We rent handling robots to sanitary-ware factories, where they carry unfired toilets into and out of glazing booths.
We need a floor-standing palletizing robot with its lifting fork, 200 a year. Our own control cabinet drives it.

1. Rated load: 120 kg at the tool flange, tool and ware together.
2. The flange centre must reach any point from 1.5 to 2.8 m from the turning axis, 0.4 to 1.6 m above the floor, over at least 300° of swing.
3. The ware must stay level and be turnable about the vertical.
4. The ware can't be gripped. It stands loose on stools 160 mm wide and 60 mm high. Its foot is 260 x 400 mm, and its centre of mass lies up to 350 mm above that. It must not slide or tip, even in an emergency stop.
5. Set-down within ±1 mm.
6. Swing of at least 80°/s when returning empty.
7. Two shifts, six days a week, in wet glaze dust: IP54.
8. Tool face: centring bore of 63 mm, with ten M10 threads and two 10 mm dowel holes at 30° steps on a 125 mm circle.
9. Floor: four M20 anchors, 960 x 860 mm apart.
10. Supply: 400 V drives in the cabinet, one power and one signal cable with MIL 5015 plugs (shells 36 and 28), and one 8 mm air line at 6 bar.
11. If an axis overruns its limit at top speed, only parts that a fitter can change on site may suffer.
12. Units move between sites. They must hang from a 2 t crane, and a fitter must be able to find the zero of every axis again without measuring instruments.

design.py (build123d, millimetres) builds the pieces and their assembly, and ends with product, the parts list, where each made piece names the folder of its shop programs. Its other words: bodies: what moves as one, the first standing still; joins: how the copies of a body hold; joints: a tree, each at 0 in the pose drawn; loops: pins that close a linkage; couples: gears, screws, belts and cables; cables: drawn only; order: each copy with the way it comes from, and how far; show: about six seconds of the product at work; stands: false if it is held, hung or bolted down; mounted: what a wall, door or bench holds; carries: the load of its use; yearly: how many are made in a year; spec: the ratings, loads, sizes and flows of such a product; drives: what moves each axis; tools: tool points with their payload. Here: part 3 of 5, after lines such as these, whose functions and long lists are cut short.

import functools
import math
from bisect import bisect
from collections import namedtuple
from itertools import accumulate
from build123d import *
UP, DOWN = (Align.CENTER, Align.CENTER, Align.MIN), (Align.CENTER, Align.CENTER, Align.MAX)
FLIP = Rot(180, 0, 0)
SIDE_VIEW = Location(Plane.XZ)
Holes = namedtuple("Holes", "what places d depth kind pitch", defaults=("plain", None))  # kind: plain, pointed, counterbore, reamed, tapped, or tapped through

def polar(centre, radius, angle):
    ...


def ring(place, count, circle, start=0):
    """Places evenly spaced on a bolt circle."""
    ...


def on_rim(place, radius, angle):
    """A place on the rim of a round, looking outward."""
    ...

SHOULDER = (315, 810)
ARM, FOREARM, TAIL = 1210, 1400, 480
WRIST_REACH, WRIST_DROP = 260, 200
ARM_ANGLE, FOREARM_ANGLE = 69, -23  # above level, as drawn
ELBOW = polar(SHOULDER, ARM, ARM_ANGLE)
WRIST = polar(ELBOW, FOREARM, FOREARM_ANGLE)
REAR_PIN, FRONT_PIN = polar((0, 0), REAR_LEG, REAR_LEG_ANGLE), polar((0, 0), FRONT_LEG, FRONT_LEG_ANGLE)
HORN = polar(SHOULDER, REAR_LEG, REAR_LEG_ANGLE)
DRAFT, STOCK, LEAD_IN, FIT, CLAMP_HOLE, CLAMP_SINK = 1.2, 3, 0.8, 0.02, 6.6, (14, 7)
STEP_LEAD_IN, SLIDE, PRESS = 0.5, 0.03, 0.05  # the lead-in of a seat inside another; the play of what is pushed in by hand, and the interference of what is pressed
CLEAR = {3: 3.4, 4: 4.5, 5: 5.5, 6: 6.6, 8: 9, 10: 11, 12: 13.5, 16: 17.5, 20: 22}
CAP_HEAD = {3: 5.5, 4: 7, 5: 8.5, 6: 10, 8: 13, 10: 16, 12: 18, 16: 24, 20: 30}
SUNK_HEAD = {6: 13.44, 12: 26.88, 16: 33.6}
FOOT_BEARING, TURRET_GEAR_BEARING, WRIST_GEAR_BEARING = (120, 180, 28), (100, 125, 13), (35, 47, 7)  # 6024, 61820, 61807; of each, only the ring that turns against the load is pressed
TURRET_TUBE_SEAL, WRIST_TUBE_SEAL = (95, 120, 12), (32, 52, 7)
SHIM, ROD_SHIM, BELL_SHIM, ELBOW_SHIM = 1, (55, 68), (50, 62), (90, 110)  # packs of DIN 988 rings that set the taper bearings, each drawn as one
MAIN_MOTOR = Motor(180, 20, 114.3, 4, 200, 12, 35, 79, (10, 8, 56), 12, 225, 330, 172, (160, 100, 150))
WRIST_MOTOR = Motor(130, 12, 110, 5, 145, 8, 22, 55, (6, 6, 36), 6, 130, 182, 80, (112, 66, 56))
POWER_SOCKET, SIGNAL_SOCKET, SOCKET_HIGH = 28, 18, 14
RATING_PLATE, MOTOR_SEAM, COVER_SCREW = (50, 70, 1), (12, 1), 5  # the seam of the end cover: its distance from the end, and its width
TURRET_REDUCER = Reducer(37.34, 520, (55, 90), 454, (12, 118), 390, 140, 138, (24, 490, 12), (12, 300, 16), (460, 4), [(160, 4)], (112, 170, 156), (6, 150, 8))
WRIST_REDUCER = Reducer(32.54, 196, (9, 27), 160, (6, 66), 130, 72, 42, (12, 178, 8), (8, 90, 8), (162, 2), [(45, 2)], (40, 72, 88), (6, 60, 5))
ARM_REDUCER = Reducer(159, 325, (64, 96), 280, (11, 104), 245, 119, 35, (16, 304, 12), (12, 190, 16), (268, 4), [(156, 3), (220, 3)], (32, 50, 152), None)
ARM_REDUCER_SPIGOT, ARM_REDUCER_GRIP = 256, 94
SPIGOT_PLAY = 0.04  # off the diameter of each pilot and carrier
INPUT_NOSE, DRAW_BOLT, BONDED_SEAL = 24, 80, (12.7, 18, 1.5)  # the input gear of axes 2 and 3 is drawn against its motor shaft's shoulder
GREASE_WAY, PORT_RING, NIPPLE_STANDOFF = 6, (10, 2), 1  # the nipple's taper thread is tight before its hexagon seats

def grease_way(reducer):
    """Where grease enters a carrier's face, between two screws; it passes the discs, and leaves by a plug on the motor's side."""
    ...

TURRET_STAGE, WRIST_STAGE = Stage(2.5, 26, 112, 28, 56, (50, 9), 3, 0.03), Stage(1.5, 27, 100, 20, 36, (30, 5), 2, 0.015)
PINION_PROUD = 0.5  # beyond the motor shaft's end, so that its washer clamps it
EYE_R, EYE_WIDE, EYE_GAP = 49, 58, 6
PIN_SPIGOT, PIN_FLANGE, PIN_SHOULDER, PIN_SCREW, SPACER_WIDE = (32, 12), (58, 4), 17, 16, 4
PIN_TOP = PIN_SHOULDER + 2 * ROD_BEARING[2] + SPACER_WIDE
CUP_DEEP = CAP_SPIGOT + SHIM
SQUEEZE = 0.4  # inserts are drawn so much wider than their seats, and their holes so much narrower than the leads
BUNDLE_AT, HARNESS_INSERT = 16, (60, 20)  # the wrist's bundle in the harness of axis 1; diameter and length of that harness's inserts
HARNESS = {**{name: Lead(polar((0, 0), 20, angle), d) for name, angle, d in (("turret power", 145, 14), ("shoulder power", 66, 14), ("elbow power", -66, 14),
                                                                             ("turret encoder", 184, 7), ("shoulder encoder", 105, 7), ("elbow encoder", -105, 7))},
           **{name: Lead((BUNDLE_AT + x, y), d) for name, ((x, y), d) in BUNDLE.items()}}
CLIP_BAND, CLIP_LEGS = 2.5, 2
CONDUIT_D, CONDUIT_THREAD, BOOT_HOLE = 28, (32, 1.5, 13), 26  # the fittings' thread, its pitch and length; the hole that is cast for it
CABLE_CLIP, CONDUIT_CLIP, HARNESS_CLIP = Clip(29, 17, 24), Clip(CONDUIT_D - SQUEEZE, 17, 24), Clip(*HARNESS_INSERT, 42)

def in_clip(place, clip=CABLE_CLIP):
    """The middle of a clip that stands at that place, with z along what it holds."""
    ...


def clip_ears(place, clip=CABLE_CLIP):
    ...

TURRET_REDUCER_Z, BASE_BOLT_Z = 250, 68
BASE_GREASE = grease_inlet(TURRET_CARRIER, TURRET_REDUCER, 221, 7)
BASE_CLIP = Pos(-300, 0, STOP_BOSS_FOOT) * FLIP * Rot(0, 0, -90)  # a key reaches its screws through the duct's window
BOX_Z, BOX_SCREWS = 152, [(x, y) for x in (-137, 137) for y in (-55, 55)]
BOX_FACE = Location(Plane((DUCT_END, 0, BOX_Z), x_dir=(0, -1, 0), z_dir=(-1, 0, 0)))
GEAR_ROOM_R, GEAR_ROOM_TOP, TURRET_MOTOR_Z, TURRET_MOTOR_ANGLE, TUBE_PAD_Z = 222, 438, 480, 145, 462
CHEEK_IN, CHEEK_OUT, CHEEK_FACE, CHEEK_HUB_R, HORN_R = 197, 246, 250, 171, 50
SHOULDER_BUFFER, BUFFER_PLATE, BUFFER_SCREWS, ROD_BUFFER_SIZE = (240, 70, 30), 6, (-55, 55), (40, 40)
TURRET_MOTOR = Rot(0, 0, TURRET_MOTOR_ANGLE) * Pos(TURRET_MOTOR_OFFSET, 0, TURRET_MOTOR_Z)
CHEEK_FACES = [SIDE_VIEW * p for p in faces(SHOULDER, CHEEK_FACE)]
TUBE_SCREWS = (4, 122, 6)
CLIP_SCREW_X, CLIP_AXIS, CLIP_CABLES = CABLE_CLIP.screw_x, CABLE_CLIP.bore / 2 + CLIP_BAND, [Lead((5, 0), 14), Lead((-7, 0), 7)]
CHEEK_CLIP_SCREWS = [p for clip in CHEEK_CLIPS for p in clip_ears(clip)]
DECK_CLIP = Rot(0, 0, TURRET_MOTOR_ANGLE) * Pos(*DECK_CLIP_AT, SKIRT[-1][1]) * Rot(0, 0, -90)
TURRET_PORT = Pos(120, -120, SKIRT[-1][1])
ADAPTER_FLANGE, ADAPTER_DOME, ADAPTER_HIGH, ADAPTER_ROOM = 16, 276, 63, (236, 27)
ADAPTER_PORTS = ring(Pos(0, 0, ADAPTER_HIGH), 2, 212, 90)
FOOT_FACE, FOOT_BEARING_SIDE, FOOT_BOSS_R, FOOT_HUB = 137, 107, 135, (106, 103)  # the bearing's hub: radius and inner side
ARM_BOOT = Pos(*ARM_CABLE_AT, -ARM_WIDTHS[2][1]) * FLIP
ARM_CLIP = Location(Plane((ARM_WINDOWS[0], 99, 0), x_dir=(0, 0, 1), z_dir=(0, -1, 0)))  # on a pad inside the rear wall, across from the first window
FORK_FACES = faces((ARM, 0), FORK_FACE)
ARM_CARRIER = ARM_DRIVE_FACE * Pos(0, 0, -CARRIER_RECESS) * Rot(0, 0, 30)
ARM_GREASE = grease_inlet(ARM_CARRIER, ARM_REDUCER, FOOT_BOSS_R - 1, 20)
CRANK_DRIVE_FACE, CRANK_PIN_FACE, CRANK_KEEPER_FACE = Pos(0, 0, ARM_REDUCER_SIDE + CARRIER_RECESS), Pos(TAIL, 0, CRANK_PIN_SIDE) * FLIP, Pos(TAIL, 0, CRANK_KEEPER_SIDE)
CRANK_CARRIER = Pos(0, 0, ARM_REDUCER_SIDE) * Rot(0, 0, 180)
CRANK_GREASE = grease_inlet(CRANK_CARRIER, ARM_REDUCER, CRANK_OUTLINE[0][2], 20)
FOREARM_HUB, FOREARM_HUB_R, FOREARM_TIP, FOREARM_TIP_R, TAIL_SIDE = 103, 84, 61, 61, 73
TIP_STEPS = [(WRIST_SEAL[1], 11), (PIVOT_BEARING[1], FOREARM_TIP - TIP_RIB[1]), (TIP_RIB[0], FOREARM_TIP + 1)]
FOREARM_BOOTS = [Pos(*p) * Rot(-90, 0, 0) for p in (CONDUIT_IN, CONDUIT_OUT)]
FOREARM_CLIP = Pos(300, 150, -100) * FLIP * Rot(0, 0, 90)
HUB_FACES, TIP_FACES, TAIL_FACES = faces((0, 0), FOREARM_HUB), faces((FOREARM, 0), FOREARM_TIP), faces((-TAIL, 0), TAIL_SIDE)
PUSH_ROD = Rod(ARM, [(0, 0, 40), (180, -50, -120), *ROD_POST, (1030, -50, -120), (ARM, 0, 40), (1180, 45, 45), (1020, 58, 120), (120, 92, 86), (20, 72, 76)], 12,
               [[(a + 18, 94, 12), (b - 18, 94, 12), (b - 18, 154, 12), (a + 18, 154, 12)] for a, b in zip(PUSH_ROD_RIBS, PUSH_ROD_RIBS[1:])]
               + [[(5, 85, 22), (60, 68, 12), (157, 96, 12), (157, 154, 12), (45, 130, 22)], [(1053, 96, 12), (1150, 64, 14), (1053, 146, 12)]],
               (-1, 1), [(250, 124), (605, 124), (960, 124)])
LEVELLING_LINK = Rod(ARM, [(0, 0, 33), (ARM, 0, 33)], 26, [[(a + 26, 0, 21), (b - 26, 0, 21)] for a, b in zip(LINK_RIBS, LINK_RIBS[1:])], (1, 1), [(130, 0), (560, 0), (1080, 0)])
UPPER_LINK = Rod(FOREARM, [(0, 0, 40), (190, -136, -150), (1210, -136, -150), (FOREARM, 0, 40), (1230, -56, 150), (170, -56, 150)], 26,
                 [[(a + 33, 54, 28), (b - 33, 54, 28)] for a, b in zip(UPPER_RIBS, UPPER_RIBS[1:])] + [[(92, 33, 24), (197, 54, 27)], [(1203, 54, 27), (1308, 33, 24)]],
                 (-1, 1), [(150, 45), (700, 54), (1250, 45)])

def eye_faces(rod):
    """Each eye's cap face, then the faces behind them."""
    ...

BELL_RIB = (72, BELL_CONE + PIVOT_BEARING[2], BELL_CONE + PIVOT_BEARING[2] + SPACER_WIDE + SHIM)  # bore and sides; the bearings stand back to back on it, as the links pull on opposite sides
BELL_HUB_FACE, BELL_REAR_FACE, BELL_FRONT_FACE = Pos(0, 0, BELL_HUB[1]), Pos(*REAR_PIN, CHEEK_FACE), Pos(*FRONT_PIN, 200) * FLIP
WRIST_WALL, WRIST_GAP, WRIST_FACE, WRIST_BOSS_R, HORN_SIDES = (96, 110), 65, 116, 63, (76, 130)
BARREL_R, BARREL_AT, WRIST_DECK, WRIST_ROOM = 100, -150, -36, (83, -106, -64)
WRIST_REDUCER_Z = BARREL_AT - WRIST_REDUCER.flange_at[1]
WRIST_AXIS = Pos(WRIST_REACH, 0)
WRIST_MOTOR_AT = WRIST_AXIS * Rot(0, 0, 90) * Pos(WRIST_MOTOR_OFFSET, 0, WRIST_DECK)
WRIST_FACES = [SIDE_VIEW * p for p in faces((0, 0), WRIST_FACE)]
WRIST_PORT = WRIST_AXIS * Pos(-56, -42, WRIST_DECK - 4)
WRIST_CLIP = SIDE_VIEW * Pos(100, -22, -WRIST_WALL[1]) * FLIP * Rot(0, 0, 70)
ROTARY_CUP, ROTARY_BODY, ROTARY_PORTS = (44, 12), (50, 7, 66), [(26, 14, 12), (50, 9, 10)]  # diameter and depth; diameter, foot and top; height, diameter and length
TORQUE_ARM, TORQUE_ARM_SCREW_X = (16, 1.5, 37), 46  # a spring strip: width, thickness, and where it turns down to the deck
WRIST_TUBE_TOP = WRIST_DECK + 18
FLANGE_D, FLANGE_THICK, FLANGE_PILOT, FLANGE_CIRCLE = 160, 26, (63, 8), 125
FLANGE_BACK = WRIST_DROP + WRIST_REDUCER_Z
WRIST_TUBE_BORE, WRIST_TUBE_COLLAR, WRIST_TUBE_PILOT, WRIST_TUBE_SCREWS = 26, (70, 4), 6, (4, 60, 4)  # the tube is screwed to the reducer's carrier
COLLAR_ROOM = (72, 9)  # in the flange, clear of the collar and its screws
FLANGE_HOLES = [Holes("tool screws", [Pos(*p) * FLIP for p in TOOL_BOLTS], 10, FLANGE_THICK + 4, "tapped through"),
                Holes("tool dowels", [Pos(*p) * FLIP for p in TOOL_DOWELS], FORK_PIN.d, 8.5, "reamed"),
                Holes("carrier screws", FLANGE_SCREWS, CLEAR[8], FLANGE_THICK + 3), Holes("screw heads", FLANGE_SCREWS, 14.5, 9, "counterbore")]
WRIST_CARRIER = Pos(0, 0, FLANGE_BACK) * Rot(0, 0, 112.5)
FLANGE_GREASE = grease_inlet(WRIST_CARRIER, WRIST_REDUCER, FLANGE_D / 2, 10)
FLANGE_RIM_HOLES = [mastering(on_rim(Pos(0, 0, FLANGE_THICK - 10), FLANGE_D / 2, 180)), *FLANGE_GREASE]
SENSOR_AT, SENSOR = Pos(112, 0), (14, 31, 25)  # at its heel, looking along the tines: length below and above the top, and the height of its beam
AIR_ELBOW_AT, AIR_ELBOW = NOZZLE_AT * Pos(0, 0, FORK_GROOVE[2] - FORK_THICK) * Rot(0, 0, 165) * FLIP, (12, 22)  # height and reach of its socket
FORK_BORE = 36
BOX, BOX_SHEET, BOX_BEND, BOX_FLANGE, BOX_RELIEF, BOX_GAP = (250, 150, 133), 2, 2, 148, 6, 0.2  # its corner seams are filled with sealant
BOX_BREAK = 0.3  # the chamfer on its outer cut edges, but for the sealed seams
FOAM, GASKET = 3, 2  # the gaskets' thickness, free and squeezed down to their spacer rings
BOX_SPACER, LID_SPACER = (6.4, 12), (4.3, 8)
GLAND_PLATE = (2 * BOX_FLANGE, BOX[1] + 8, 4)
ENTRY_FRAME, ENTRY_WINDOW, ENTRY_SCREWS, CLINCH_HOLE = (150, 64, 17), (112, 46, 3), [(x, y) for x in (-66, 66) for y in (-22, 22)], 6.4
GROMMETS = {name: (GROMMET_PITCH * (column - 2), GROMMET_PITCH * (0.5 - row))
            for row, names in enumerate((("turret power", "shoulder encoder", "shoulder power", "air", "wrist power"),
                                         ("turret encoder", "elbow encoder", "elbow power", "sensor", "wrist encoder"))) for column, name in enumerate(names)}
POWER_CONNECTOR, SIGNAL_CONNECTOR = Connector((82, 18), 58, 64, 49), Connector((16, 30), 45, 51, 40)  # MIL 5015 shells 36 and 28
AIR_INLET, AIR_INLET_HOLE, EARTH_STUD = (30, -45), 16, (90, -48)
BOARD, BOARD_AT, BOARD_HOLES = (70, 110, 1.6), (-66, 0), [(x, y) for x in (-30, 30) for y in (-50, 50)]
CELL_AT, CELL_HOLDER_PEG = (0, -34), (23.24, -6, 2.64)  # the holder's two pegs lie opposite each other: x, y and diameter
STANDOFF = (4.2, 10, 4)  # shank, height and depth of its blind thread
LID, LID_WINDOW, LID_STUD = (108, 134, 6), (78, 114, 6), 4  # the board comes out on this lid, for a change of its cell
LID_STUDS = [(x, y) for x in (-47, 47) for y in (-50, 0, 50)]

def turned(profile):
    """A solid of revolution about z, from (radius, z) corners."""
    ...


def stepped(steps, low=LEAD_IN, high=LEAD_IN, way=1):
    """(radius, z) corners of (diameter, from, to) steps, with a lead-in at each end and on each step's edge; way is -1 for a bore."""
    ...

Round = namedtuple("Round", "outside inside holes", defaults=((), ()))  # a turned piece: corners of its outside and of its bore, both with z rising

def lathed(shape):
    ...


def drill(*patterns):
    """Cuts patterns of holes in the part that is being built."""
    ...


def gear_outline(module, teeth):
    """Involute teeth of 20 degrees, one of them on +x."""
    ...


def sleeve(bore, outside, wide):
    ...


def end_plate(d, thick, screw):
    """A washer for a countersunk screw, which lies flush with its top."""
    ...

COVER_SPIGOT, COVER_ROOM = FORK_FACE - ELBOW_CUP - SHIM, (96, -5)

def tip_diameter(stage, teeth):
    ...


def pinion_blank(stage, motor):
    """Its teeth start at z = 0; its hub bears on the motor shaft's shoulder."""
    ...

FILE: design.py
def keyway_top(motor):
    return motor.shaft / 2 + 0.4 * motor.key[1] + 0.25

def wheel_blank(stage, reducer, bearing):
    """A centre gear; its recess takes the reducer's input sleeve and its top a ball bearing."""
    bore, spigot, _ = reducer.sleeve
    count, circle, thread = reducer.sleeve_bolts
    places = ring(Pos(0, 0, stage.width), count, circle)
    inside = stepped([(spigot, 0, stage.recess), (bore + 2, stage.recess, stage.width - bearing[2]), (bearing[1] - stage.bearing_fit, stage.width - bearing[2], stage.width)], 0.5, 0.5, -1)
    return Round(stepped([(tip_diameter(stage, stage.wheel), 0, stage.width)], 0.5, 0.5), inside,
                 [Holes("screws", places, CLEAR[thread], stage.width + 3), Holes("screw heads", places, CAP_HEAD[thread] + 1, thread + 1, "counterbore"),
                  Holes("grease holes", ring(Pos(0, 0, stage.width), 3, 0.76 * stage.module * stage.wheel, 30), CLAMP_HOLE, stage.width + 3)])


def geared(blank, stage, teeth, motor=None):
    with BuildPart() as gear:
        add(lathed(blank))
        extrude(gear_outline(stage.module, teeth), blank.outside[-1][1], dir=(0, 0, 1), mode=Mode.INTERSECT)
        if motor:
            Box(keyway_top(motor), motor.key[0], motor.shaft_long, align=(Align.MIN, Align.CENTER, Align.MIN), mode=Mode.SUBTRACT)
    return gear.part


TURRET_PINION, WRIST_PINION = pinion_blank(TURRET_STAGE, MAIN_MOTOR), pinion_blank(WRIST_STAGE, WRIST_MOTOR)
TURRET_WHEEL, WRIST_WHEEL = wheel_blank(TURRET_STAGE, TURRET_REDUCER, TURRET_GEAR_BEARING), wheel_blank(WRIST_STAGE, WRIST_REDUCER, WRIST_GEAR_BEARING)
TURRET_WHEEL_Z = TURRET_REDUCER_Z + TURRET_REDUCER.sleeve[2] - TURRET_STAGE.recess
WRIST_WHEEL_Z = WRIST_REDUCER_Z + WRIST_REDUCER.sleeve[2] - WRIST_STAGE.recess
TURRET_WASHER, WRIST_WASHER = end_plate(*TURRET_STAGE.washer, MAIN_MOTOR.end_thread), end_plate(*WRIST_STAGE.washer, WRIST_MOTOR.end_thread)
TUBE_SHOULDER, TUBE_FLANGE, TUBE_BORE = TURRET_WHEEL_Z + TURRET_STAGE.width + 0.5, (138, 8), 88
TUBE_FOOT, TUBE_SEAT, TUBE_TOP = 226, TUBE_SHOULDER - TURRET_GEAR_BEARING[2] - 2.5, TUBE_PAD_Z + TUBE_FLANGE[1]
# The liner covers the tube's bore and both its mouths. It hangs by its flange, which the harness clamp shuts in, and has room to swell when warm
LINER_BORE, LINER_PLAY, LINER_FLANGE, LINER_SEAT, LINER_FOOT = 78, 0.6, (97, 3.8), TUBE_TOP - 4, TUBE_FOOT - 6
JAW, JAW_LUG, JAW_SLIT, JAW_SCREW_X = (52, 9), (70, 14, 5), 1, 63  # half width and corner; the lug's end, thickness and fillet
HARNESS_CLAMP = Pos(0, 0, TUBE_TOP) * Rot(0, 0, TURRET_MOTOR_ANGLE)
JAW_HOLES = [Holes("tube screws", ring(Pos(0, 0, HARNESS_INSERT[1]), *TUBE_SCREWS[:2], 45)[:2], 7, HARNESS_INSERT[1] + 3),
             Holes("clamp screw", [Pos(JAW_SCREW_X, JAW_LUG[1], HARNESS_INSERT[1] / 2) * Rot(-90, 0, 0)], CLEAR[6], JAW_LUG[1] + 3),
             Holes("clamp thread", [Pos(-JAW_SCREW_X, JAW_LUG[1], HARNESS_INSERT[1] / 2) * Rot(-90, 0, 0)], 6, JAW_LUG[1] + 3, "tapped through")]
TURRET_TUBE = Round(stepped([(TURRET_TUBE_SEAL[0], TUBE_FOOT, TUBE_SEAT), (TURRET_GEAR_BEARING[0] - SLIDE, TUBE_SEAT, TUBE_SHOULDER),
                             (106 - 5 * FIT, TUBE_SHOULDER, TUBE_PAD_Z), (TUBE_FLANGE[0], TUBE_PAD_Z, TUBE_TOP)], 2),
                    stepped([(TUBE_BORE, TUBE_FOOT, LINER_SEAT), (LINER_FLANGE[0] + 1, LINER_SEAT, TUBE_TOP)], way=-1),
                    [Holes("screws", ring(Pos(0, 0, TUBE_TOP), *TUBE_SCREWS[:2], 10), CLEAR[6], TUBE_FLANGE[1] + 3)])
TUBE_LINER = Round(stepped([(TUBE_BORE - LINER_PLAY, LINER_FOOT - LINER_SEAT, 0), (LINER_FLANGE[0], 0, LINER_FLANGE[1])], high=0.5),
                   stepped([(LINER_BORE, LINER_FOOT - LINER_SEAT, LINER_FLANGE[1])], 2.5, 2.5, -1))
WRIST_TUBE_STEP, WRIST_TUBE_LONG = WRIST_WHEEL_Z + WRIST_STAGE.width - WRIST_GEAR_BEARING[2] - WRIST_REDUCER_Z, WRIST_TUBE_TOP - WRIST_REDUCER_Z
WRIST_TUBE_SEAT = WRIST_TUBE_STEP + WRIST_GEAR_BEARING[2] + 2
WRIST_TUBE = Round(stepped([(WRIST_TUBE_COLLAR[0], -WRIST_TUBE_COLLAR[1], 0), (WRIST_REDUCER.bore - SPIGOT_PLAY, 0, WRIST_TUBE_PILOT), (38, WRIST_TUBE_PILOT, WRIST_TUBE_STEP),
                            (WRIST_GEAR_BEARING[0] - SLIDE, WRIST_TUBE_STEP, WRIST_TUBE_SEAT), (WRIST_TUBE_SEAL[0], WRIST_TUBE_SEAT, WRIST_TUBE_LONG)], 0.5, 1.5),
                   stepped([(WRIST_TUBE_BORE, -WRIST_TUBE_COLLAR[1], WRIST_TUBE_LONG)], 1, 1, -1),
                   [Holes("screws", ring(Pos(0, 0, -WRIST_TUBE_COLLAR[1]) * FLIP, *WRIST_TUBE_SCREWS[:2]), CLEAR[WRIST_TUBE_SCREWS[2]], WRIST_TUBE_COLLAR[1] + 3)])
TOOL_FLANGE = Round(stepped([(FLANGE_D, 0, FLANGE_THICK)]),
                    stepped([(FLANGE_PILOT[0], 0, FLANGE_PILOT[1]), (FORK_BORE, FLANGE_PILOT[1], FLANGE_BACK - COLLAR_ROOM[1]),
                             (COLLAR_ROOM[0], FLANGE_BACK - COLLAR_ROOM[1], FLANGE_BACK), (WRIST_REDUCER.carrier, FLANGE_BACK, FLANGE_THICK)], 0.5, 0.5, -1), FLANGE_HOLES + FLANGE_RIM_HOLES)


def make_turret_pinion():
    return geared(TURRET_PINION, TURRET_STAGE, TURRET_STAGE.pinion, MAIN_MOTOR)


def make_wrist_pinion():
    return geared(WRIST_PINION, WRIST_STAGE, WRIST_STAGE.pinion, WRIST_MOTOR)


def make_turret_centre_gear():
    return geared(TURRET_WHEEL, TURRET_STAGE, TURRET_STAGE.wheel)


def make_wrist_centre_gear():
    return geared(WRIST_WHEEL, WRIST_STAGE, WRIST_STAGE.wheel)


def make_turret_pinion_washer():
    return lathed(TURRET_WASHER)


def make_wrist_pinion_washer():
    return lathed(WRIST_WASHER)


def make_turret_cable_tube():
    return lathed(TURRET_TUBE)


def make_tube_liner():
    return lathed(TUBE_LINER)


def jaw_outline():
    (half, corner), (end, lug, inside) = JAW, JAW_LUG
    with BuildSketch() as plan:
        RectangleRounded(2 * half, 2 * half, corner)
        RectangleRounded(2 * end, 2 * lug, 1.5)
        fillet([v for v in plan.vertices() if (round(abs(v.X)), round(v.Y)) == (half, lug)], inside)
        Circle(HARNESS_INSERT[0] / 2, mode=Mode.SUBTRACT)
        split(bisect_by=Plane.ZX.offset(JAW_SLIT / 2))
    return plan.sketch


def make_harness_jaw():
    """Two of them close round the harness's insert, and shut the top of the turret's tube."""
    with BuildPart() as jaw:
        extrude(jaw_outline(), HARNESS_INSERT[1], dir=(0, 0, 1))
        drill(*JAW_HOLES)
    return jaw.part


def make_wrist_cable_tube():
    return lathed(WRIST_TUBE)


def make_tool_flange():
    return lathed(TOOL_FLANGE)


# ---- Connector box and its board

def connector_screws(connector):
    return [(connector.at[0] + sx * connector.pitch / 2, connector.at[1] + sy * connector.pitch / 2) for sx in (-1, 1) for sy in (-1, 1)]


PANEL_STUDS = [(BOARD_AT[0] + x, BOARD_AT[1] + y) for x, y in LID_STUDS]
PANEL_HOLES = [*[(c.at, c.hole) for c in (POWER_CONNECTOR, SIGNAL_CONNECTOR)], *[(p, CLEAR[4]) for c in (POWER_CONNECTOR, SIGNAL_CONNECTOR) for p in connector_screws(c)],
               (AIR_INLET, AIR_INLET_HOLE), (EARTH_STUD, CLEAR[6]), *[(p, LID_STUD) for p in PANEL_STUDS]]


def make_connector_box():
    wide, high, deep = BOX
    t, outer = BOX_SHEET, BOX_BEND + BOX_SHEET
    with BuildPart() as box:
        with BuildSketch(Plane.XZ) as hat:
            half = [(0, 0), (wide / 2, 0), (wide / 2, deep - t), (BOX_FLANGE, deep - t), (BOX_FLANGE, deep), (wide / 2 - t, deep), (wide / 2 - t, t), (0, t)]
            Polygon(*half, align=None)
            for corner, radius in ((half[1], outer), (half[2], BOX_BEND), (half[5], outer), (half[6], BOX_BEND)):
                fillet([v for v in hat.vertices() if math.dist((v.X, v.Y), corner) < 0.01], radius)
            mirror(about=Plane.YZ)
        extrude(amount=high / 2, both=True)
        with Locations((0, high / 2 - outer, 0), (0, -high / 2, 0)):
            Box(wide, outer, BOX_RELIEF, align=(Align.CENTER, Align.MIN, Align.MIN), mode=Mode.SUBTRACT)
        with BuildSketch(Plane.YZ) as channel:
            half = [(0, 0), (high / 2, 0), (high / 2, deep), (high / 2 - t, deep), (high / 2 - t, t), (0, t)]
            Polygon(*half, align=None)
            for corner, radius in ((half[1], outer), (half[4], BOX_BEND)):
                fillet([v for v in channel.vertices() if math.dist((v.X, v.Y), corner) < 0.01], radius)
            mirror(about=Plane.YZ)
        extrude(amount=wide / 2 - outer, both=True)
        with Locations(*[(0, way * (high - t) / 2, BOX_RELIEF) for way in (-1, 1)]):
            Box(wide - 2 * t - 2 * BOX_GAP, t, deep - BOX_RELIEF, align=UP)
        outermost = [e for axis in (Axis.X, Axis.Y) for k in (0, -1) for e in box.edges().group_by(axis)[k]]
        walls = [e for e in outermost if abs(e.center().X) > (wide - t) / 2 and BOX_RELIEF + t < e.center().Z < deep - t + BOX_BREAK]
        rim = [e for e in outermost if e.center().Z > deep - BOX_BREAK and e.length > high / 2]
        chamfer(walls + rim, BOX_BREAK)
        for at, d in PANEL_HOLES:
            with Locations(at):
                Cylinder(d / 2, t, align=UP, mode=Mode.SUBTRACT)
        with BuildSketch():
            with Locations(BOARD_AT):
                RectangleRounded(*LID_WINDOW)
        extrude(amount=t, mode=Mode.SUBTRACT)
        with Locations(*[(*p, deep) for p in BOX_SCREWS]):
            Cylinder(CLEAR[6] / 2, t, align=DOWN, mode=Mode.SUBTRACT)
    return box.part


def flat_piece(size, thick, holes, window=None):
    """A rounded rectangle of sheet with (places, diameter) holes."""
    with BuildPart() as piece:
        with BuildSketch():
            RectangleRounded(*size)
            if window:
                RectangleRounded(*window, mode=Mode.SUBTRACT)
            for places, d in holes:
                with Locations(*places):
                    Circle(d / 2, mode=Mode.SUBTRACT)
        extrude(amount=thick)
    return piece.part


def make_gland_plate():
    return flat_piece(GLAND_PLATE, BOX_SHEET, [(BOX_SCREWS, CLEAR[6]), (ENTRY_SCREWS, CLINCH_HOLE)], ENTRY_WINDOW)


def make_box_gasket():
    return flat_piece(GLAND_PLATE, FOAM, [(BOX_SCREWS, BOX_SPACER[1] + 0.5)], (BOX[0] - 24, BOX[1] - 20, 8))


def make_board_lid():
    return flat_piece(LID, BOX_SHEET, [(LID_STUDS, CLEAR[LID_STUD]), (BOARD_HOLES, STANDOFF[0])])


def make_lid_gasket():
    return flat_piece(LID, FOAM, [(LID_STUDS, LID_SPACER[1] + 0.5)], LID_WINDOW)


def make_encoder_board():
    with BuildPart() as board:
        with BuildSketch():
            Rectangle(*BOARD[:2])
            with Locations(*BOARD_HOLES):
                Circle(1.6, mode=Mode.SUBTRACT)
            with Locations(*[(CELL_AT[0] + way * CELL_HOLDER_PEG[0], CELL_AT[1] + way * CELL_HOLDER_PEG[1]) for way in (-1, 1)]):
                Circle(CELL_HOLDER_PEG[2] / 2, mode=Mode.SUBTRACT)
        extrude(amount=BOARD[2])
    return board.part


# ---- Standard parts

def hexagon_socket(size, top, depth):
    with BuildSketch(Plane.XY.offset(top)) as socket:
        RegularPolygon(size / 2, 6, major_radius=False)
    extrude(socket.sketch, -depth, mode=Mode.SUBTRACT)


@functools.cache
def cap_screw(d, length):
    head = CAP_HEAD[d] / 2
    with BuildPart() as screw:
        add(turned([(0, -length), (d / 2 - 0.5, -length), (d / 2, 0.5 - length), (d / 2, 0), (head, 0), (head, 0.9 * d), (head - 0.08 * d, d), (0, d)]))
        hexagon_socket(0.8 * d, d, 0.55 * d)
    return screw.part


@functools.cache
def sunk_screw(d, length):
    head = SUNK_HEAD[d] / 2
    with BuildPart() as screw:
        add(turned([(0, -length), (d / 2 - 0.5, -length), (d / 2, 0.5 - length), (d / 2, d / 2 - head), (head, 0), (0, 0)]))
        hexagon_socket(d * 2 / 3, 0, 0.4 * d)
    return screw.part


def hexagon_part(flats, low, high, body, bore=0):
    """A hexagon from low to high on a turned body."""
    with BuildPart() as part:
        with BuildSketch(Plane.XY.offset(low)):
            RegularPolygon(flats / 2, 6, major_radius=False)
        extrude(amount=high - low)
        if body:
            add(turned([(0, body[0][1]), *body, (0, body[-1][1])]))
        if bore:
            Cylinder(bore / 2, 200, mode=Mode.SUBTRACT)
    return part.part


def plain_ring(bore, outside, low, high):
    return turned([(bore / 2, low), (outside / 2, low), (outside / 2, high), (bore / 2, high)])


def shim(bore, outside):
    return plain_ring(bore + 0.1, outside - 0.1, 0, SHIM)


def end_cap(d, wide):
    return turned([(0, 0), (d / 2, 0), (d / 2, wide - 1), (d / 2 - 0.5, wide), (d / 2 - 2, wide), (d / 2 - 2, 2), (0, 2)])


def blind_standoff(d, high, thread):
    return turned([(0, 0), (d / 2, 0), (d / 2, high), (1.5, high), (1.5, high - thread), (0, high - thread)])


def make_entry_frame():
    """Its two halves and their slit grommets as one"""
    return flat_piece((*ENTRY_FRAME[:2], 5), ENTRY_FRAME[2], [(ENTRY_SCREWS, CLEAR[5]), *[([at], HARNESS[name].d) for name, at in GROMMETS.items()]])


def make_clinch_nut():
    return turned([(2.5, -0.9), (CLINCH_HOLE / 2, -0.9), (CLINCH_HOLE / 2, 0), (4.35, 0), (4.35, 2), (2.5, 2)])


def set_screw(d, length):
    with BuildPart() as screw:
        add(turned([(0, -length), (d / 2 - 0.5, -length), (d / 2, 0.5 - length), (d / 2, 0), (0, 0)]))
        hexagon_socket(d / 2, 0, 0.6 * d)
    return screw.part


def dowel(d, length):
    return lathed(Round(stepped([(d, 0, length)], d / 10, d / 10)))


def diamond_pin(pin):
    """Its lands lie on the y axis."""
    r, land, lead = pin.head / 2, pin.land / 2, pin.d / 10
    edge = math.sqrt(r * r - land * land)
    with BuildPart() as part:
        add(lathed(Round(stepped([(pin.d + pin.press, 0, pin.shank), (pin.head, pin.shank, pin.length)], lead, lead))))
        with BuildSketch(Plane.XY.offset(pin.shank)):
            Polygon((land, -edge), (pin.d, -edge), (pin.d, edge), (land, edge), (land + edge * math.tan(math.radians(30)), 0), align=None)
            mirror(about=Plane.YZ)
        extrude(amount=pin.length - pin.shank, dir=(0, 0, 1), mode=Mode.SUBTRACT)
    return part.part


def o_ring(bore, cord):
    with BuildPart() as part:
        Torus((bore + cord) / 2, cord / 2)
    return part.part


def parallel_key(wide, high, long):
    with BuildPart() as key:
        with BuildSketch():
            SlotOverall(long, wide)
        extrude(amount=high)
    return key.part


def taper_bearing(bore, outside, wide, cup):
    """Outer ring, with its back on z = 0, and inner ring with its rollers."""
    r, deep = bore / 2, (outside - bore) / 2
    race = lambda z: r + 0.57 * deep + z * math.tan(math.radians(14))
    outer = turned([(race(0), 0), (outside / 2 - 1, 0), (outside / 2, 1), (outside / 2, cup), (race(cup), cup)])
    inner = turned([(r, 0.5), (r + 0.5, 0), (r + 0.27 * deep, 0), (r + 0.27 * deep, 2.5), (race(2.5) - 0.04, 2.5), (race(wide - 4) - 0.04, wide - 4),
                    (r + 0.55 * deep, wide - 4), (r + 0.55 * deep, wide), (r + 1, wide), (r, wide - 1)])
    return outer, inner


def ball_bearing(bore, outside, wide):
    """Outer ring, and inner ring with its balls."""
    deep, middle = (outside - bore) / 2, (outside + bore) / 4
    with BuildPart() as outer:
        add(lathed(sleeve(outside - 0.64 * deep, outside, wide)))
        with Locations((0, 0, wide / 2)):
            Torus(middle, 0.28 * deep + 0.03, mode=Mode.SUBTRACT)
    with BuildPart() as inner:
        add(lathed(sleeve(bore, bore + 0.64 * deep, wide)))
        with Locations((0, 0, wide / 2)):
            Torus(middle, 0.28 * deep)
    return outer.part, inner.part


def lip_seal(shaft, outside, wide):
    """Its air side lies on z = 0."""
    r, deep = shaft / 2, (outside - shaft) / 2
    case = [(0.93, 0), (1, 0.1), (1, 0.9), (0.93, 1), (0.76, 1), (0.72, 0.95), (0.72, 0.28)]
    lip = [(0.3, 0.28), (0.25, 0.42), (0.4, 0.6), (0.36, 0.88), (0.3, 0.95), (0.23, 0.95), (0, 0.72), (0.205, 0.28), (0.22, 0)]
    return turned([(r + a * deep, b * wide) for a, b in case] + [(r + a * wide, b * wide) for a, b in lip])


def buffer(d, high):
    return turned([(0, -23), (4, -23), (4, 0), (d / 2, 0), (d / 2, high - 3), (d / 2 - 3, high), (0, high)])


def buffer_pad(long, wide, high):
    """A polyurethane pad on a steel plate, with its screws' heads sunk out of the arm's way."""
    places = [Pos(x, 0, high) for x in BUFFER_SCREWS]
    with BuildPart() as pad:
        Box(long, wide, high, align=UP)
        chamfer(pad.edges().group_by(Axis.Z)[-1], 4)
        drill(Holes("screws", places, CLEAR[10], high + 1), Holes("screw heads", places, 22, high - BUFFER_PLATE))
    return pad.part


def cable_clip(size, *ears):
    """A band with a screwed ear to one side, or to both."""
    axis = size.bore / 2 + CLIP_BAND
    with BuildPart() as clip:
        with BuildSketch(Plane.XZ):
            with Locations((0, axis)):
                Circle(axis)
            with Locations(*[(way * (size.screw_x + 8) / 2, CLIP_LEGS / 2) for way in ears]):
                Rectangle(size.screw_x + 8, CLIP_LEGS)
            Rectangle(8, 6, align=(Align.CENTER, Align.MIN))
            with Locations((0, axis)):
                Circle(size.bore / 2, mode=Mode.SUBTRACT)
        extrude(amount=size.wide / 2, both=True)
        drill(Holes("screws", [Pos(way * size.screw_x, 0, CLIP_LEGS) for way in ears], 6.4, 3))
    return clip.part


def split_insert(size, leads):
    """Without its slits"""
    with BuildPart() as insert:
        with BuildSketch():
            Circle((size.bore + SQUEEZE) / 2)
            for at, d in leads:
                with Locations(at):
                    Circle((d - SQUEEZE) / 2, mode=Mode.SUBTRACT)
        extrude(amount=size.wide / 2, both=True)
    return insert.part


def rotary_shaft(play=0):
    """The rotary joint's shaft, with the collar by which its bearings hold it."""
    r, (_, foot, top) = 14 + play, ROTARY_BODY
    return [(r, foot - 1), (r, foot + 8 - play), (r + 3, foot + 8 - play), (r + 3, foot + 14 + play), (r, foot + 14 + play), (r, top - 5 + play), (0, top - 5 + play)]


def make_rotary_joint_rotor():
    (d, deep), bore = ROTARY_CUP, WRIST_TUBE_SEAL[0] / 2 + FIT
    with BuildPart() as rotor:
        add(turned([(0, 0), (bore, 0), (bore, 0.5 - deep), (bore + 0.5, -deep), (d / 2, -deep), (d / 2, ROTARY_BODY[1] - 1), *rotary_shaft()]))
        drill(Holes("set screw", [ROTARY_SET_SCREW], 4, d / 2 - bore + 1))
    return rotor.part


def make_rotary_joint_stator():
    (d, foot, top), (wide, thick, knee), deck = ROTARY_BODY, TORQUE_ARM, WRIST_DECK - 4 - WRIST_TUBE_TOP
    with BuildPart() as stator:
        with BuildSketch(Plane.XY.offset(foot)):
            Circle(d / 2)
        extrude(amount=top - foot)
        with BuildSketch(Plane.XZ):
            toe = TORQUE_ARM_SCREW_X + 7
            Polygon((d / 2 - 2, foot), (knee, foot), (knee, deck), (toe, deck), (toe, deck + thick), (knee + thick, deck + thick), (knee + thick, foot + thick), (d / 2 - 2, foot + thick), align=None)
        extrude(amount=wide / 2, both=True)
        for place, (_, across, long) in zip(ROTARY_INLETS, ROTARY_PORTS):
            with Locations(place):
                Cylinder(across / 2, long + 2, align=DOWN)
        add(turned([(0, foot - 1), *rotary_shaft(0.05)]), mode=Mode.SUBTRACT)
        drill(Holes("screw", [Pos(TORQUE_ARM_SCREW_X, 0, deck + thick)], CLEAR[5], thick + 1))
    return stator.part


ROTARY_SET_SCREW = on_rim(Pos(0, 0, -ROTARY_CUP[1] / 2), ROTARY_CUP[0] / 2, 90)
ROTARY_INLETS = [on_rim(Pos(0, 0, z), ROTARY_BODY[0] / 2 + long, 180) for z, _, long in ROTARY_PORTS]


def make_part_sensor():
    below, above, beam = SENSOR
    with BuildPart() as sensor:
        add(hexagon_part(17, 0, 4, [(4, -below), (6, 2 - below), (6, above - 1), (5, above)]))
        drill(Holes("lens", [on_rim(Pos(0, 0, beam), 6, 0)], 7, 1.5), Holes("lead", [Pos(0, 0, -below) * FLIP], 5, 4))
    return sensor.part


def make_air_outlet():
    high, reach = AIR_ELBOW
    socket = on_rim(Pos(0, 0, high), reach, 0)
    with BuildPart() as elbow:
        add(turned([(0, -7), (5, -7), (5, 0), (7.5, 0), (7.5, high + 7), (6.5, high + 8), (0, high + 8)]))
        with Locations(socket):
            Cylinder(6.8, reach, align=DOWN)
        hexagon_socket(5, high + 8, 3)
        drill(Holes("tube", [socket], 8, 14), Holes("passage", [socket], 5, reach), Holes("passage", [Pos(0, 0, -7) * FLIP], 6, high + 10))
    return elbow.part


def make_air_nozzle():
    """Its jet strikes a slope that spreads it flat toward +x."""
    with BuildPart() as nozzle:
        add(hexagon_part(13, 0, 5, [(5, -7), (5, 13), (4, 14)]))
        with BuildSketch(Plane.XZ):
            Polygon((-1.5, 7), (6, 7), (6, 11), (2, 11), align=None)
        extrude(amount=6, both=True, mode=Mode.SUBTRACT)
        drill(Holes("passage", [Pos(0, 0, -7) * FLIP], 6, 10), Holes("jet", [Pos(0, 0, -7) * FLIP], 2, 14.2))
    return nozzle.part


GREASE_NIPPLE_D = 10  # thread, major diameter
GREASE_NIPPLE_DEEP = 5.5  # length of the thread
GREASE_NIPPLE_AF = 11  # hexagon, across flats
GREASE_NIPPLE_BODY = 3  # height of the hexagon
GREASE_NIPPLE_ANGLE = 0  # the head's lean from the thread's axis
GREASE_NIPPLE_Z = 3  # height at which the head's axis leaves the thread's
GREASE_NIPPLE_OUT = 0  # along the head's axis to its foot
GREASE_NIPPLE_HEAD = 6.5  # diameter of the head's bead, which the coupler grips


def make_grease_nipple():
    lean = math.radians(GREASE_NIPPLE_ANGLE)
    along = (math.sin(lean), 0, math.cos(lean))
    with BuildPart() as nipple:
        Cylinder(GREASE_NIPPLE_D / 2, GREASE_NIPPLE_DEEP, align=(Align.CENTER, Align.CENTER, Align.MAX))
        chamfer(nipple.edges().group_by(Axis.Z)[0], 0.6)
        with BuildSketch():
            RegularPolygon(GREASE_NIPPLE_AF / 2, 6, major_radius=False, rotation=30)  # a flat faces +x
        extrude(amount=GREASE_NIPPLE_BODY)
        with BuildSketch(Plane(origin=(0, 0, GREASE_NIPPLE_Z), x_dir=(along[2], 0, -along[0]), z_dir=(0, -1, 0))):  # half the head
            f = GREASE_NIPPLE_OUT
            Polygon((0, 0), (3, 0), (3, f), (2.45, f + 1.4), (2.45, f + 2.8), (GREASE_NIPPLE_HEAD / 2, f + 3.8), (GREASE_NIPPLE_HEAD / 2, f + 4.9), (1.6, f + 7.5), (0, f + 7.5), align=None)
        revolve(axis=Axis((0, 0, GREASE_NIPPLE_Z), along))
        with Locations(Plane(origin=(0, 0, GREASE_NIPPLE_Z), x_dir=(along[2], 0, -along[0]), z_dir=along).offset(GREASE_NIPPLE_OUT + 7.5)):
            Cylinder(1, 1, mode=Mode.SUBTRACT)
            with Locations((0, 0, -0.9)):
                Sphere(0.9)  # the ball that closes it
        with Locations((0, 0, -GREASE_NIPPLE_DEEP)):
            Cylinder(1.25, GREASE_NIPPLE_DEEP + GREASE_NIPPLE_Z, align=(Align.CENTER, Align.CENTER, Align.MIN), mode=Mode.SUBTRACT)
    return nipple.part


BOOT_HIGH, BOOT_SOCKET, FITTING_BORE, ELBOW_FITTING = 42, 22, 24, (8, 34, 21)  # the conduit's depth in a boot; the elbow's collar, bend radius and gland
BOOT_INSERT = Pos(0, 0, 1 + CABLE_CLIP.wide / 2)
ELBOW_GLAND = Pos(ELBOW_FITTING[1], 0, sum(ELBOW_FITTING[:2])) * Rot(0, 90, 0)


def fitting_neck():
    d, _, long = CONDUIT_THREAD
    return [(FITTING_BORE / 2, -long), (d / 2 - 1, -long), (d / 2, 1 - long), (d / 2, 0)]


def make_conduit_boot():
    """Its body, gland and locking collar as one, without the claws that lie in the conduit's grooves"""
    bore, socket, floor = FITTING_BORE / 2, CONDUIT_CLIP.bore / 2, BOOT_HIGH - BOOT_SOCKET
    with BuildPart() as fitting:
        add(turned([*fitting_neck(), (25, 0), (25, 14), (30, 16), (30, 28), (20, 32), (18, BOOT_HIGH), (socket + 2, BOOT_HIGH), (socket, BOOT_HIGH - 3), (socket, floor), (bore, floor)]))
        with Locations(BOOT_INSERT):
            Cylinder(CABLE_CLIP.bore / 2, CABLE_CLIP.wide, mode=Mode.SUBTRACT)
    return fitting.part


def make_conduit_elbow():
    """Its swivel, body and gland nut as one"""
    collar, bend, gland = ELBOW_FITTING
    with BuildPart() as fitting:
        add(turned([*fitting_neck(), (27, 0), (27, collar), (FITTING_BORE / 2, collar)]))
        with BuildSketch(Plane.XY.offset(collar)):
            Circle(20)
            Circle(FITTING_BORE / 2, mode=Mode.SUBTRACT)
        revolve(axis=Axis((bend, 0, collar), (0, 1, 0)), revolution_arc=90)
        with Locations(ELBOW_GLAND):
            add(plain_ring(FITTING_BORE, 48, 0, gland))
        with Locations(ELBOW_GLAND * BOOT_INSERT):
            Cylinder(CABLE_CLIP.bore / 2, CABLE_CLIP.wide, mode=Mode.SUBTRACT)
    return fitting.part


def make_screw_plug():
    with BuildPart() as plug:
        add(turned([(0, -8), (5, -8), (5, 0), (7, 0), (7, 3), (0, 3)]))
        hexagon_socket(5, 3, 5)
    return plug.part


def panel_connector(connector):
    """Its flange lies against the panel's outside, at z = 0, and has four M4 threads."""
    r = connector.hole / 2
    with BuildPart() as part:
        with BuildSketch():
            RectangleRounded(connector.flange, connector.flange, 5)
        extrude(amount=-5)
        add(turned([(0, -8), (r - 4, -8), (r - 4, -24), (r - 1, -24), (r - 1, 0), (r - 2, 0), (r - 2, 18), (0, 18)]))
        with Locations((r - 5, 0, -24)):
            Box(3, 3, 16, align=UP)
        drill(Holes("screws", ring(Pos(), 4, connector.pitch * math.sqrt(2), 45), 4, 6))
    return part.part


# ---- Servo motors: the flange lies on z = 0, the shaft points up and the sockets toward +x

def motor_layout(motor):
    """Heights of the stator's two ends, the brake's two ends, and the encoder's two ends."""
    front = -round(0.17 * motor.body)
    back = front - motor.stack[2]
    brake = back - 17 - round(0.25 * motor.body)
    return front, back, back - 17, brake, brake - 8, brake - 38


def motor_sockets(motor):
    """The tops of the power socket and of the encoder socket."""
    return [Pos(x + SOCKET_HIGH, y, z) * Rot(0, 90, 0) for x, y, z in ((motor.flange / 2 - 2, -0.17 * motor.flange, -0.78 * motor.body), (motor.cover / 2, 0, 26 - motor.length))]


def motor_bearings(motor):
    """Bore, outside and width of the rotor's bearings, and the heights of the two."""
    front, back, *_ = motor_layout(motor)
    return (motor.shaft + 5, 2 * motor.shaft, 12), (front + 4, back - 15)


def motor_case(motor):
    front, back, brake_top, brake_end, encoder_top, encoder_end = motor_layout(motor)
    (journal, outside, wide), heights = motor_bearings(motor)
    body, corner, notch = motor.flange - 4, motor.circle / math.sqrt(8), CAP_HEAD[motor.screw] / 2 + 4
    screw = cap_screw(COVER_SCREW, 10)
    with BuildPart() as case:
        with BuildSketch():
            RectangleRounded(motor.flange, motor.flange, motor.flange / 10)
        extrude(amount=-motor.plate)
        Cylinder(motor.pilot / 2 - FIT, motor.pilot_high, align=UP)
        with BuildSketch(Plane.XY.offset(-motor.plate)):
            Rectangle(body, body)
            with GridLocations(2 * (corner - notch) + 60, 2 * (corner - notch) + 60, 2, 2):
                RectangleRounded(60, 60, notch, mode=Mode.SUBTRACT)
        extrude(amount=motor.plate - motor.body)
        add(turned([(0, -motor.length), (motor.cover / 2 - 7, -motor.length), (motor.cover / 2, 7 - motor.length), (motor.cover / 2, -motor.body), (0, -motor.body)]))
        for place, d in zip(motor_sockets(motor), (POWER_SOCKET, SIGNAL_SOCKET)):
            with Locations(place):
                Cylinder(d / 2, SOCKET_HIGH, align=DOWN)
                with Locations((0, 0, 3 - SOCKET_HIGH)):
                    Box(d + 8, d + 8, 6, align=DOWN)
        with Locations((-body / 2, 0, -0.7 * motor.body)):
            Box(2 * RATING_PLATE[2], *RATING_PLATE[:2])
        add(plain_ring(motor.cover - 2 * MOTOR_SEAM[1], motor.cover + 2, MOTOR_SEAM[0] - MOTOR_SEAM[1] - motor.length, MOTOR_SEAM[0] - motor.length), mode=Mode.SUBTRACT)
        heads = ring(Pos(0, 0, -motor.length) * FLIP, 4, motor.cover - 28, 45)
        drill(Holes("cover screws", heads, CAP_HEAD[COVER_SCREW] + 2, COVER_SCREW))
        with Locations(*[p * Pos(0, 0, -COVER_SCREW) for p in heads]):
            add(screw)
        rooms = [(journal + 1, motor.pilot_high + 1, encoder_top), (motor.stack[0], front, back), (0.77 * motor.flange, brake_top, brake_end),
                 (0.36 * motor.flange, encoder_top, encoder_end), *[(outside, z + wide, z) for z in heights]]
        for d, top, bottom in rooms:
            with Locations((0, 0, bottom)):
                Cylinder(d / 2, top - bottom, align=UP, mode=Mode.SUBTRACT)
        drill(Holes("screws", ring(Pos(), 4, motor.circle, 45), CLEAR[motor.screw], motor.plate))
    return case.part


def key_place(motor):
    return Pos(motor.shaft / 2 - 0.6 * motor.key[1], 0, motor.shaft_long - 5 - motor.key[2] / 2) * Rot(0, 90, 0)


def motor_rotor(motor):
    front, back, brake_top, _, _, encoder_end = motor_layout(motor)
    shaft, journal, core, stub = motor.shaft / 2 - FIT / 2, motor.shaft / 2 + 2.5 - FIT, motor.stack[1] / 2 - 0.8, 0.3 * motor.shaft
    shoulder = motor.pilot_high + 3
    with BuildPart() as rotor:
        add(turned([(0, encoder_end + 4), (stub, encoder_end + 4), (stub, brake_top + 1), (journal, brake_top + 1), (journal, back + 1), (core, back + 1), (core, front - 1), (journal, front - 1),
                    (journal, shoulder), (shaft, shoulder), (shaft, motor.shaft_long - 1), (shaft - 1, motor.shaft_long), (0, motor.shaft_long)]))
        with Locations(key_place(motor)):
            add(parallel_key(motor.key[0] - FIT, *motor.key[1:]), mode=Mode.SUBTRACT)
        drill(Holes("end screw", [Pos(0, 0, motor.shaft_long)], motor.end_thread, 2.5 * motor.end_thread))
    return rotor.part


def motor_innards(motor):
    """Stator, brake, encoder and one bearing."""
    front, back, brake_top, brake_end, encoder_top, encoder_end = motor_layout(motor)
    (journal, outside, wide), _ = motor_bearings(motor)
    bore = 0.6 * motor.shaft + 0.4
    return (plain_ring(motor.stack[1], motor.stack[0], back, front), plain_ring(bore, 0.77 * motor.flange, brake_end, brake_top),
            plain_ring(bore, 0.36 * motor.flange, encoder_end, encoder_top), plain_ring(journal, outside, 0, wide))


def plug_outlet(socket):
    return Pos(1.3 * socket, 0, 0.6 * socket) * Rot(0, 90, 0)


def angle_plug(socket):
    """A keyed right-angle plug; its ring nut reaches down over the socket and its cable leaves toward +x."""
    r = socket / 2
    with BuildPart() as plug:
        add(turned([(r, -9), (r + 3.5, -9), (r + 3.5, 3), (r + 1, 3), (r + 1, 1.1 * socket), (r - 3, 1.25 * socket), (0, 1.25 * socket), (0, 0), (r, 0)]))
        with Locations(plug_outlet(socket)):
            Cylinder(0.42 * socket, 1.3 * socket, align=DOWN)
            Cylinder(0.3 * socket, 0.5 * socket, align=DOWN, mode=Mode.SUBTRACT)
    return plug.part


# ---- Cycloidal reducers: the carrier's face lies on z = 0

def reducer_waist(reducer):
    """Radius and heights of the rib by which the case's bearings hold the carrier."""
    return 0.46 * reducer.carrier, 0.35 * reducer.height, 0.55 * reducer.height


def o_ring_z(reducer):
    return reducer.flange_at[1] - 0.3 * reducer.o_ring[1]


def in_face(carrier, size):
    """The place of an O-ring of that size in a carrier's face."""
    return carrier * Pos(0, 0, 0.3 * size[1])


def o_ring_groove(bore, cord, face, way):
    """Sunk that way into the face at that height; it squeezes the cord by a fifth."""
    return plain_ring(bore - 0.4 * cord, bore + 2.4 * cord, *sorted((face, face + way * 0.8 * cord)))


def reducer_case(reducer):
    (low, high), (bottom, top) = reducer.flange_at, reducer.pilot_at
    inner, pilot, (waist, a, b) = reducer.carrier / 2 + 0.05, (reducer.pilot - SPIGOT_PLAY) / 2, reducer_waist(reducer)
    upper = (ARM_REDUCER_SPIGOT - SPIGOT_PLAY) / 2 if reducer is ARM_REDUCER else pilot
    count, circle, thread = reducer.case_bolts
    with BuildPart() as case:
        add(turned([(inner, bottom), (pilot - 1, bottom), (pilot, bottom + 1), (pilot, low), (reducer.flange / 2, low), (reducer.flange / 2, high), (upper, high), (upper, top - 1),
                    (upper - 1, top), (inner, top), (inner, b), (waist, b), (waist, a), (inner, a)]))
        add(o_ring_groove(*reducer.o_ring, high, -1), mode=Mode.SUBTRACT)
        drill(Holes("screws", ring(Pos(0, 0, high), count, circle), CLEAR[thread], high - low + 1))
    return case.part


def carrier_outside(reducer):
    r, (waist, a, b) = (reducer.carrier - SPIGOT_PLAY) / 2, reducer_waist(reducer)
    neck = 0.46 * reducer.carrier if reducer is ARM_REDUCER else r
    return [(r - 1, 0), (r, 1), (r, a - 0.05), (waist - 0.05, a - 0.05), (waist - 0.05, b + 0.05), (r, b + 0.05), (r, reducer.pilot_at[1] - 4),
            (neck, reducer.pilot_at[1] - 3), (neck, reducer.height)]


def sleeve_corners(reducer, play=0):
    """The input's outside. A hollow one has a collar by which its bearings hold it; an input gear has a lead-in for its seal, and runs on its motor's shaft."""
    r, foot, top = reducer.sleeve[1] / 2 + play, 0.55 * reducer.height, reducer.height if play else reducer.sleeve[2]
    if reducer is ARM_REDUCER:
        return [(r - 2, foot - play), (r, foot + 4 - play), (r, top)]
    return [(r + 3, foot - play), (r + 3, foot + 6 + play), (r, foot + 6 + play), (r, top)]

def reducer_carrier(reducer):
    count, circle, thread = reducer.carrier_bolts
    pocket = sleeve_corners(reducer, 1 if reducer is ARM_REDUCER else 0.05)
    with BuildPart() as carrier:
        add(turned([(reducer.bore / 2, 0), *carrier_outside(reducer), *pocket[::-1], (reducer.bore / 2, pocket[0][1])]))
        add([o_ring_groove(*size, 0, 1) for size in reducer.face_rings], mode=Mode.SUBTRACT)
        drill(Holes("grease way", [grease_way(reducer) * FLIP], GREASE_WAY, reducer.height + 1))
        if reducer is ARM_REDUCER:
            places = ring(Pos(0, 0, reducer.height), count, circle)
            drill(Holes("screws", places, CLEAR[thread], reducer.height + 1), Holes("screw heads", places, CAP_HEAD[thread] + 2, reducer.height - ARM_REDUCER_GRIP))
        else:
            add(grease_way(reducer) * o_ring_groove(*PORT_RING, 0, 1), mode=Mode.SUBTRACT)
            drill(Holes("screws", ring(FLIP, count, circle), thread, 2.5 * thread))
        if reducer is WRIST_REDUCER:
            drill(Holes("tube screws", ring(FLIP, *WRIST_TUBE_SCREWS[:2]), WRIST_TUBE_SCREWS[2], 2.5 * WRIST_TUBE_SCREWS[2]))
    return carrier.part


def reducer_input(reducer):
    """The hollow input of axes 1 and 4, or the keyed input gear of axes 2 and 3."""
    corners, (bore, _, top) = sleeve_corners(reducer), reducer.sleeve
    with BuildPart() as part:
        if reducer is ARM_REDUCER:
            hole = CLEAR[MAIN_MOTOR.end_thread] / 2
            add(turned([(hole, INPUT_NOSE), (bore / 2 - 1, INPUT_NOSE), (bore / 2, INPUT_NOSE + 1), (bore / 2, corners[0][1]), *corners, (hole, top)]))
            with Locations((0, 0, top)):
                Cylinder(MAIN_MOTOR.shaft / 2, MAIN_MOTOR.shaft_long - 5, align=DOWN, mode=Mode.SUBTRACT)
                Box(keyway_top(MAIN_MOTOR), MAIN_MOTOR.key[0], MAIN_MOTOR.shaft_long - 8, align=(Align.MIN, Align.CENTER, Align.MAX), mode=Mode.SUBTRACT)
        else:
            count, circle, thread = reducer.sleeve_bolts
            add(turned([(bore / 2, corners[0][1]), *corners[:-1], (corners[-1][0] - FIT, top - 0.5), (corners[-1][0] - 0.5, top), (bore / 2, top)]))
            drill(Holes("screws", ring(Pos(0, 0, top), count, circle), thread, 2.5 * thread))
    return part.part


# ---- Where everything stands

def link(at, angle=0, side=0):
    return SIDE_VIEW * Pos(*at, side) * Rot(0, 0, angle)


def moved(point, by):
    return point[0] + by[0], point[1] + by[1]


def lift(place, height):
    return place * Pos(0, 0, height)


EYE_MIDDLE = EYE_GAP + EYE_WIDE / 2
CRANK_END = polar(SHOULDER, -TAIL, FOREARM_ANGLE)
arm, crank, forearm, bell = link(SHOULDER, ARM_ANGLE), link(SHOULDER, FOREARM_ANGLE + 180), link(ELBOW, FOREARM_ANGLE), link(ELBOW)
push_rod = link(CRANK_END, ARM_ANGLE, TAIL_SIDE + EYE_MIDDLE)
levelling_link = link(HORN, ARM_ANGLE, CHEEK_FACE + EYE_MIDDLE)
upper_link = link(moved(ELBOW, FRONT_PIN), FOREARM_ANGLE, HORN_SIDES[1] + EYE_MIDDLE)
wrist = Pos(WRIST[0], 0, WRIST[1])
rod_caps = [place * face for place, rod in ((push_rod, PUSH_ROD), (levelling_link, LEVELLING_LINK), (upper_link, UPPER_LINK)) for face in eye_faces(rod)[0]]
rod_pins = [lift(face, -EYE_GAP - EYE_WIDE) for face in rod_caps]
rod_bearings = [p for pin in rod_pins for p in (lift(pin, PIN_SHOULDER), lift(pin, PIN_TOP) * FLIP)]
fork_faces, wrist_faces = [arm * f for f in FORK_FACES], [wrist * f for f in WRIST_FACES]
elbow_bearings = [lift(f, -COVER_SPIGOT - SHIM) * FLIP for f in fork_faces]
pivot_caps = [bell * BELL_HUB_FACE, *wrist_faces]
pivot_bearings = [lift(bell, BELL_RIB[1]) * FLIP, lift(bell, BELL_RIB[2]), *[lift(forearm * f, -TIP_STEPS[1][1]) for f in TIP_FACES]]
pivot_plates = [*[lift(f, -CUP_DEEP) for f in pivot_caps[:2]], forearm * TAIL_FACES[1]]
crank_keeper = crank * CRANK_KEEPER_FACE

turret_reducer = Pos(0, 0, TURRET_REDUCER_Z)
turret_wheel = Pos(0, 0, TURRET_WHEEL_Z) * Rot(0, 0, TURRET_MOTOR_ANGLE + 180 / TURRET_STAGE.wheel)
turret_pinion = lift(TURRET_MOTOR, -MAIN_MOTOR.shaft_long - PINION_PROUD)
arm_reducers = [lift(f, -ARM_REDUCER.flange_at[0]) for f in CHEEK_FACES]  # near for the elbow, far for the shoulder
arm_carriers = [crank * CRANK_CARRIER, arm * ARM_CARRIER]
input_gears = [r * Rot(0, 0, 180) for r in arm_reducers]
draw_bolts = [lift(gear, INPUT_NOSE) * FLIP for gear in input_gears]
adapters = [lift(r, ARM_REDUCER.flange_at[1]) for r in arm_reducers]
main_motors = [TURRET_MOTOR * FLIP, *[lift(a, ADAPTER_HIGH) * Rot(0, 180, 0) for a in adapters]]
wrist_motor = wrist * WRIST_MOTOR_AT * FLIP
wrist_reducer = lift(wrist * WRIST_AXIS, WRIST_REDUCER_Z)
wrist_wheel = lift(wrist * WRIST_AXIS, WRIST_WHEEL_Z) * Rot(0, 0, 90)
wrist_pinion = lift(wrist * WRIST_MOTOR_AT, -WRIST_MOTOR.shaft_long - PINION_PROUD)
flange = lift(wrist * WRIST_AXIS, -WRIST_DROP)
power_plugs = [m * motor_sockets(MAIN_MOTOR)[0] * Rot(0, 0, 180) for m in main_motors] + [wrist_motor * motor_sockets(WRIST_MOTOR)[0] * Rot(0, 0, -90)]
encoder_plugs = [m * motor_sockets(MAIN_MOTOR)[1] * Rot(0, 0, 180) for m in main_motors] + [wrist_motor * motor_sockets(WRIST_MOTOR)[1] * Rot(0, 0, -90)]
wrist_carrier, rotary_joint = flange * WRIST_CARRIER, lift(wrist * WRIST_AXIS, WRIST_TUBE_TOP)
nipples = [lift(place * inlet[0].places[0], NIPPLE_STANDOFF) for place, inlet in ((Pos(), BASE_GREASE), (crank, CRANK_GREASE), (arm, ARM_GREASE), (flange, FLANGE_GREASE))]
grease_plugs = [TURRET_PORT, *[a * p for a in adapters for p in ADAPTER_PORTS], wrist * WRIST_PORT]
clips, conduit_clip = [DECK_CLIP, arm * ARM_CLIP, wrist * WRIST_CLIP], forearm * FOREARM_CLIP
clip_screws = [*[c * Pos(CLIP_SCREW_X, 0) for c in clips], *CHEEK_CLIP_SCREWS, *clip_ears(conduit_clip, CONDUIT_CLIP), *clip_ears(BASE_CLIP, HARNESS_CLIP)]
boots, conduit_elbow = [arm * ARM_BOOT, forearm * FOREARM_BOOTS[0]], forearm * FOREARM_BOOTS[1]
harness_inserts = [in_clip(BASE_CLIP, HARNESS_CLIP), Pos(0, 0, TUBE_TOP + HARNESS_CLIP.wide / 2)]
BUNDLE_TURNS = (90, 100, -130, 50, -85)  # each insert is turned as the bundle lies
bundle_inserts = [place * Rot(0, 0, turn) for turn, place in zip(BUNDLE_TURNS, (in_clip(clips[1]) * FLIP, boots[0] * BOOT_INSERT, boots[1] * BOOT_INSERT * FLIP,
                                                                                conduit_elbow * ELBOW_GLAND * BOOT_INSERT, in_clip(clips[2]) * FLIP))]
jaws = [HARNESS_CLAMP * Rot(0, 0, turn) for turn in (0, 180)]
foot_retainer = lift(crank, FOOT_BEARING_SIDE)
box = lift(BOX_FACE, BOX_SHEET + GASKET + BOX[2]) * Rot(0, 180, 0)
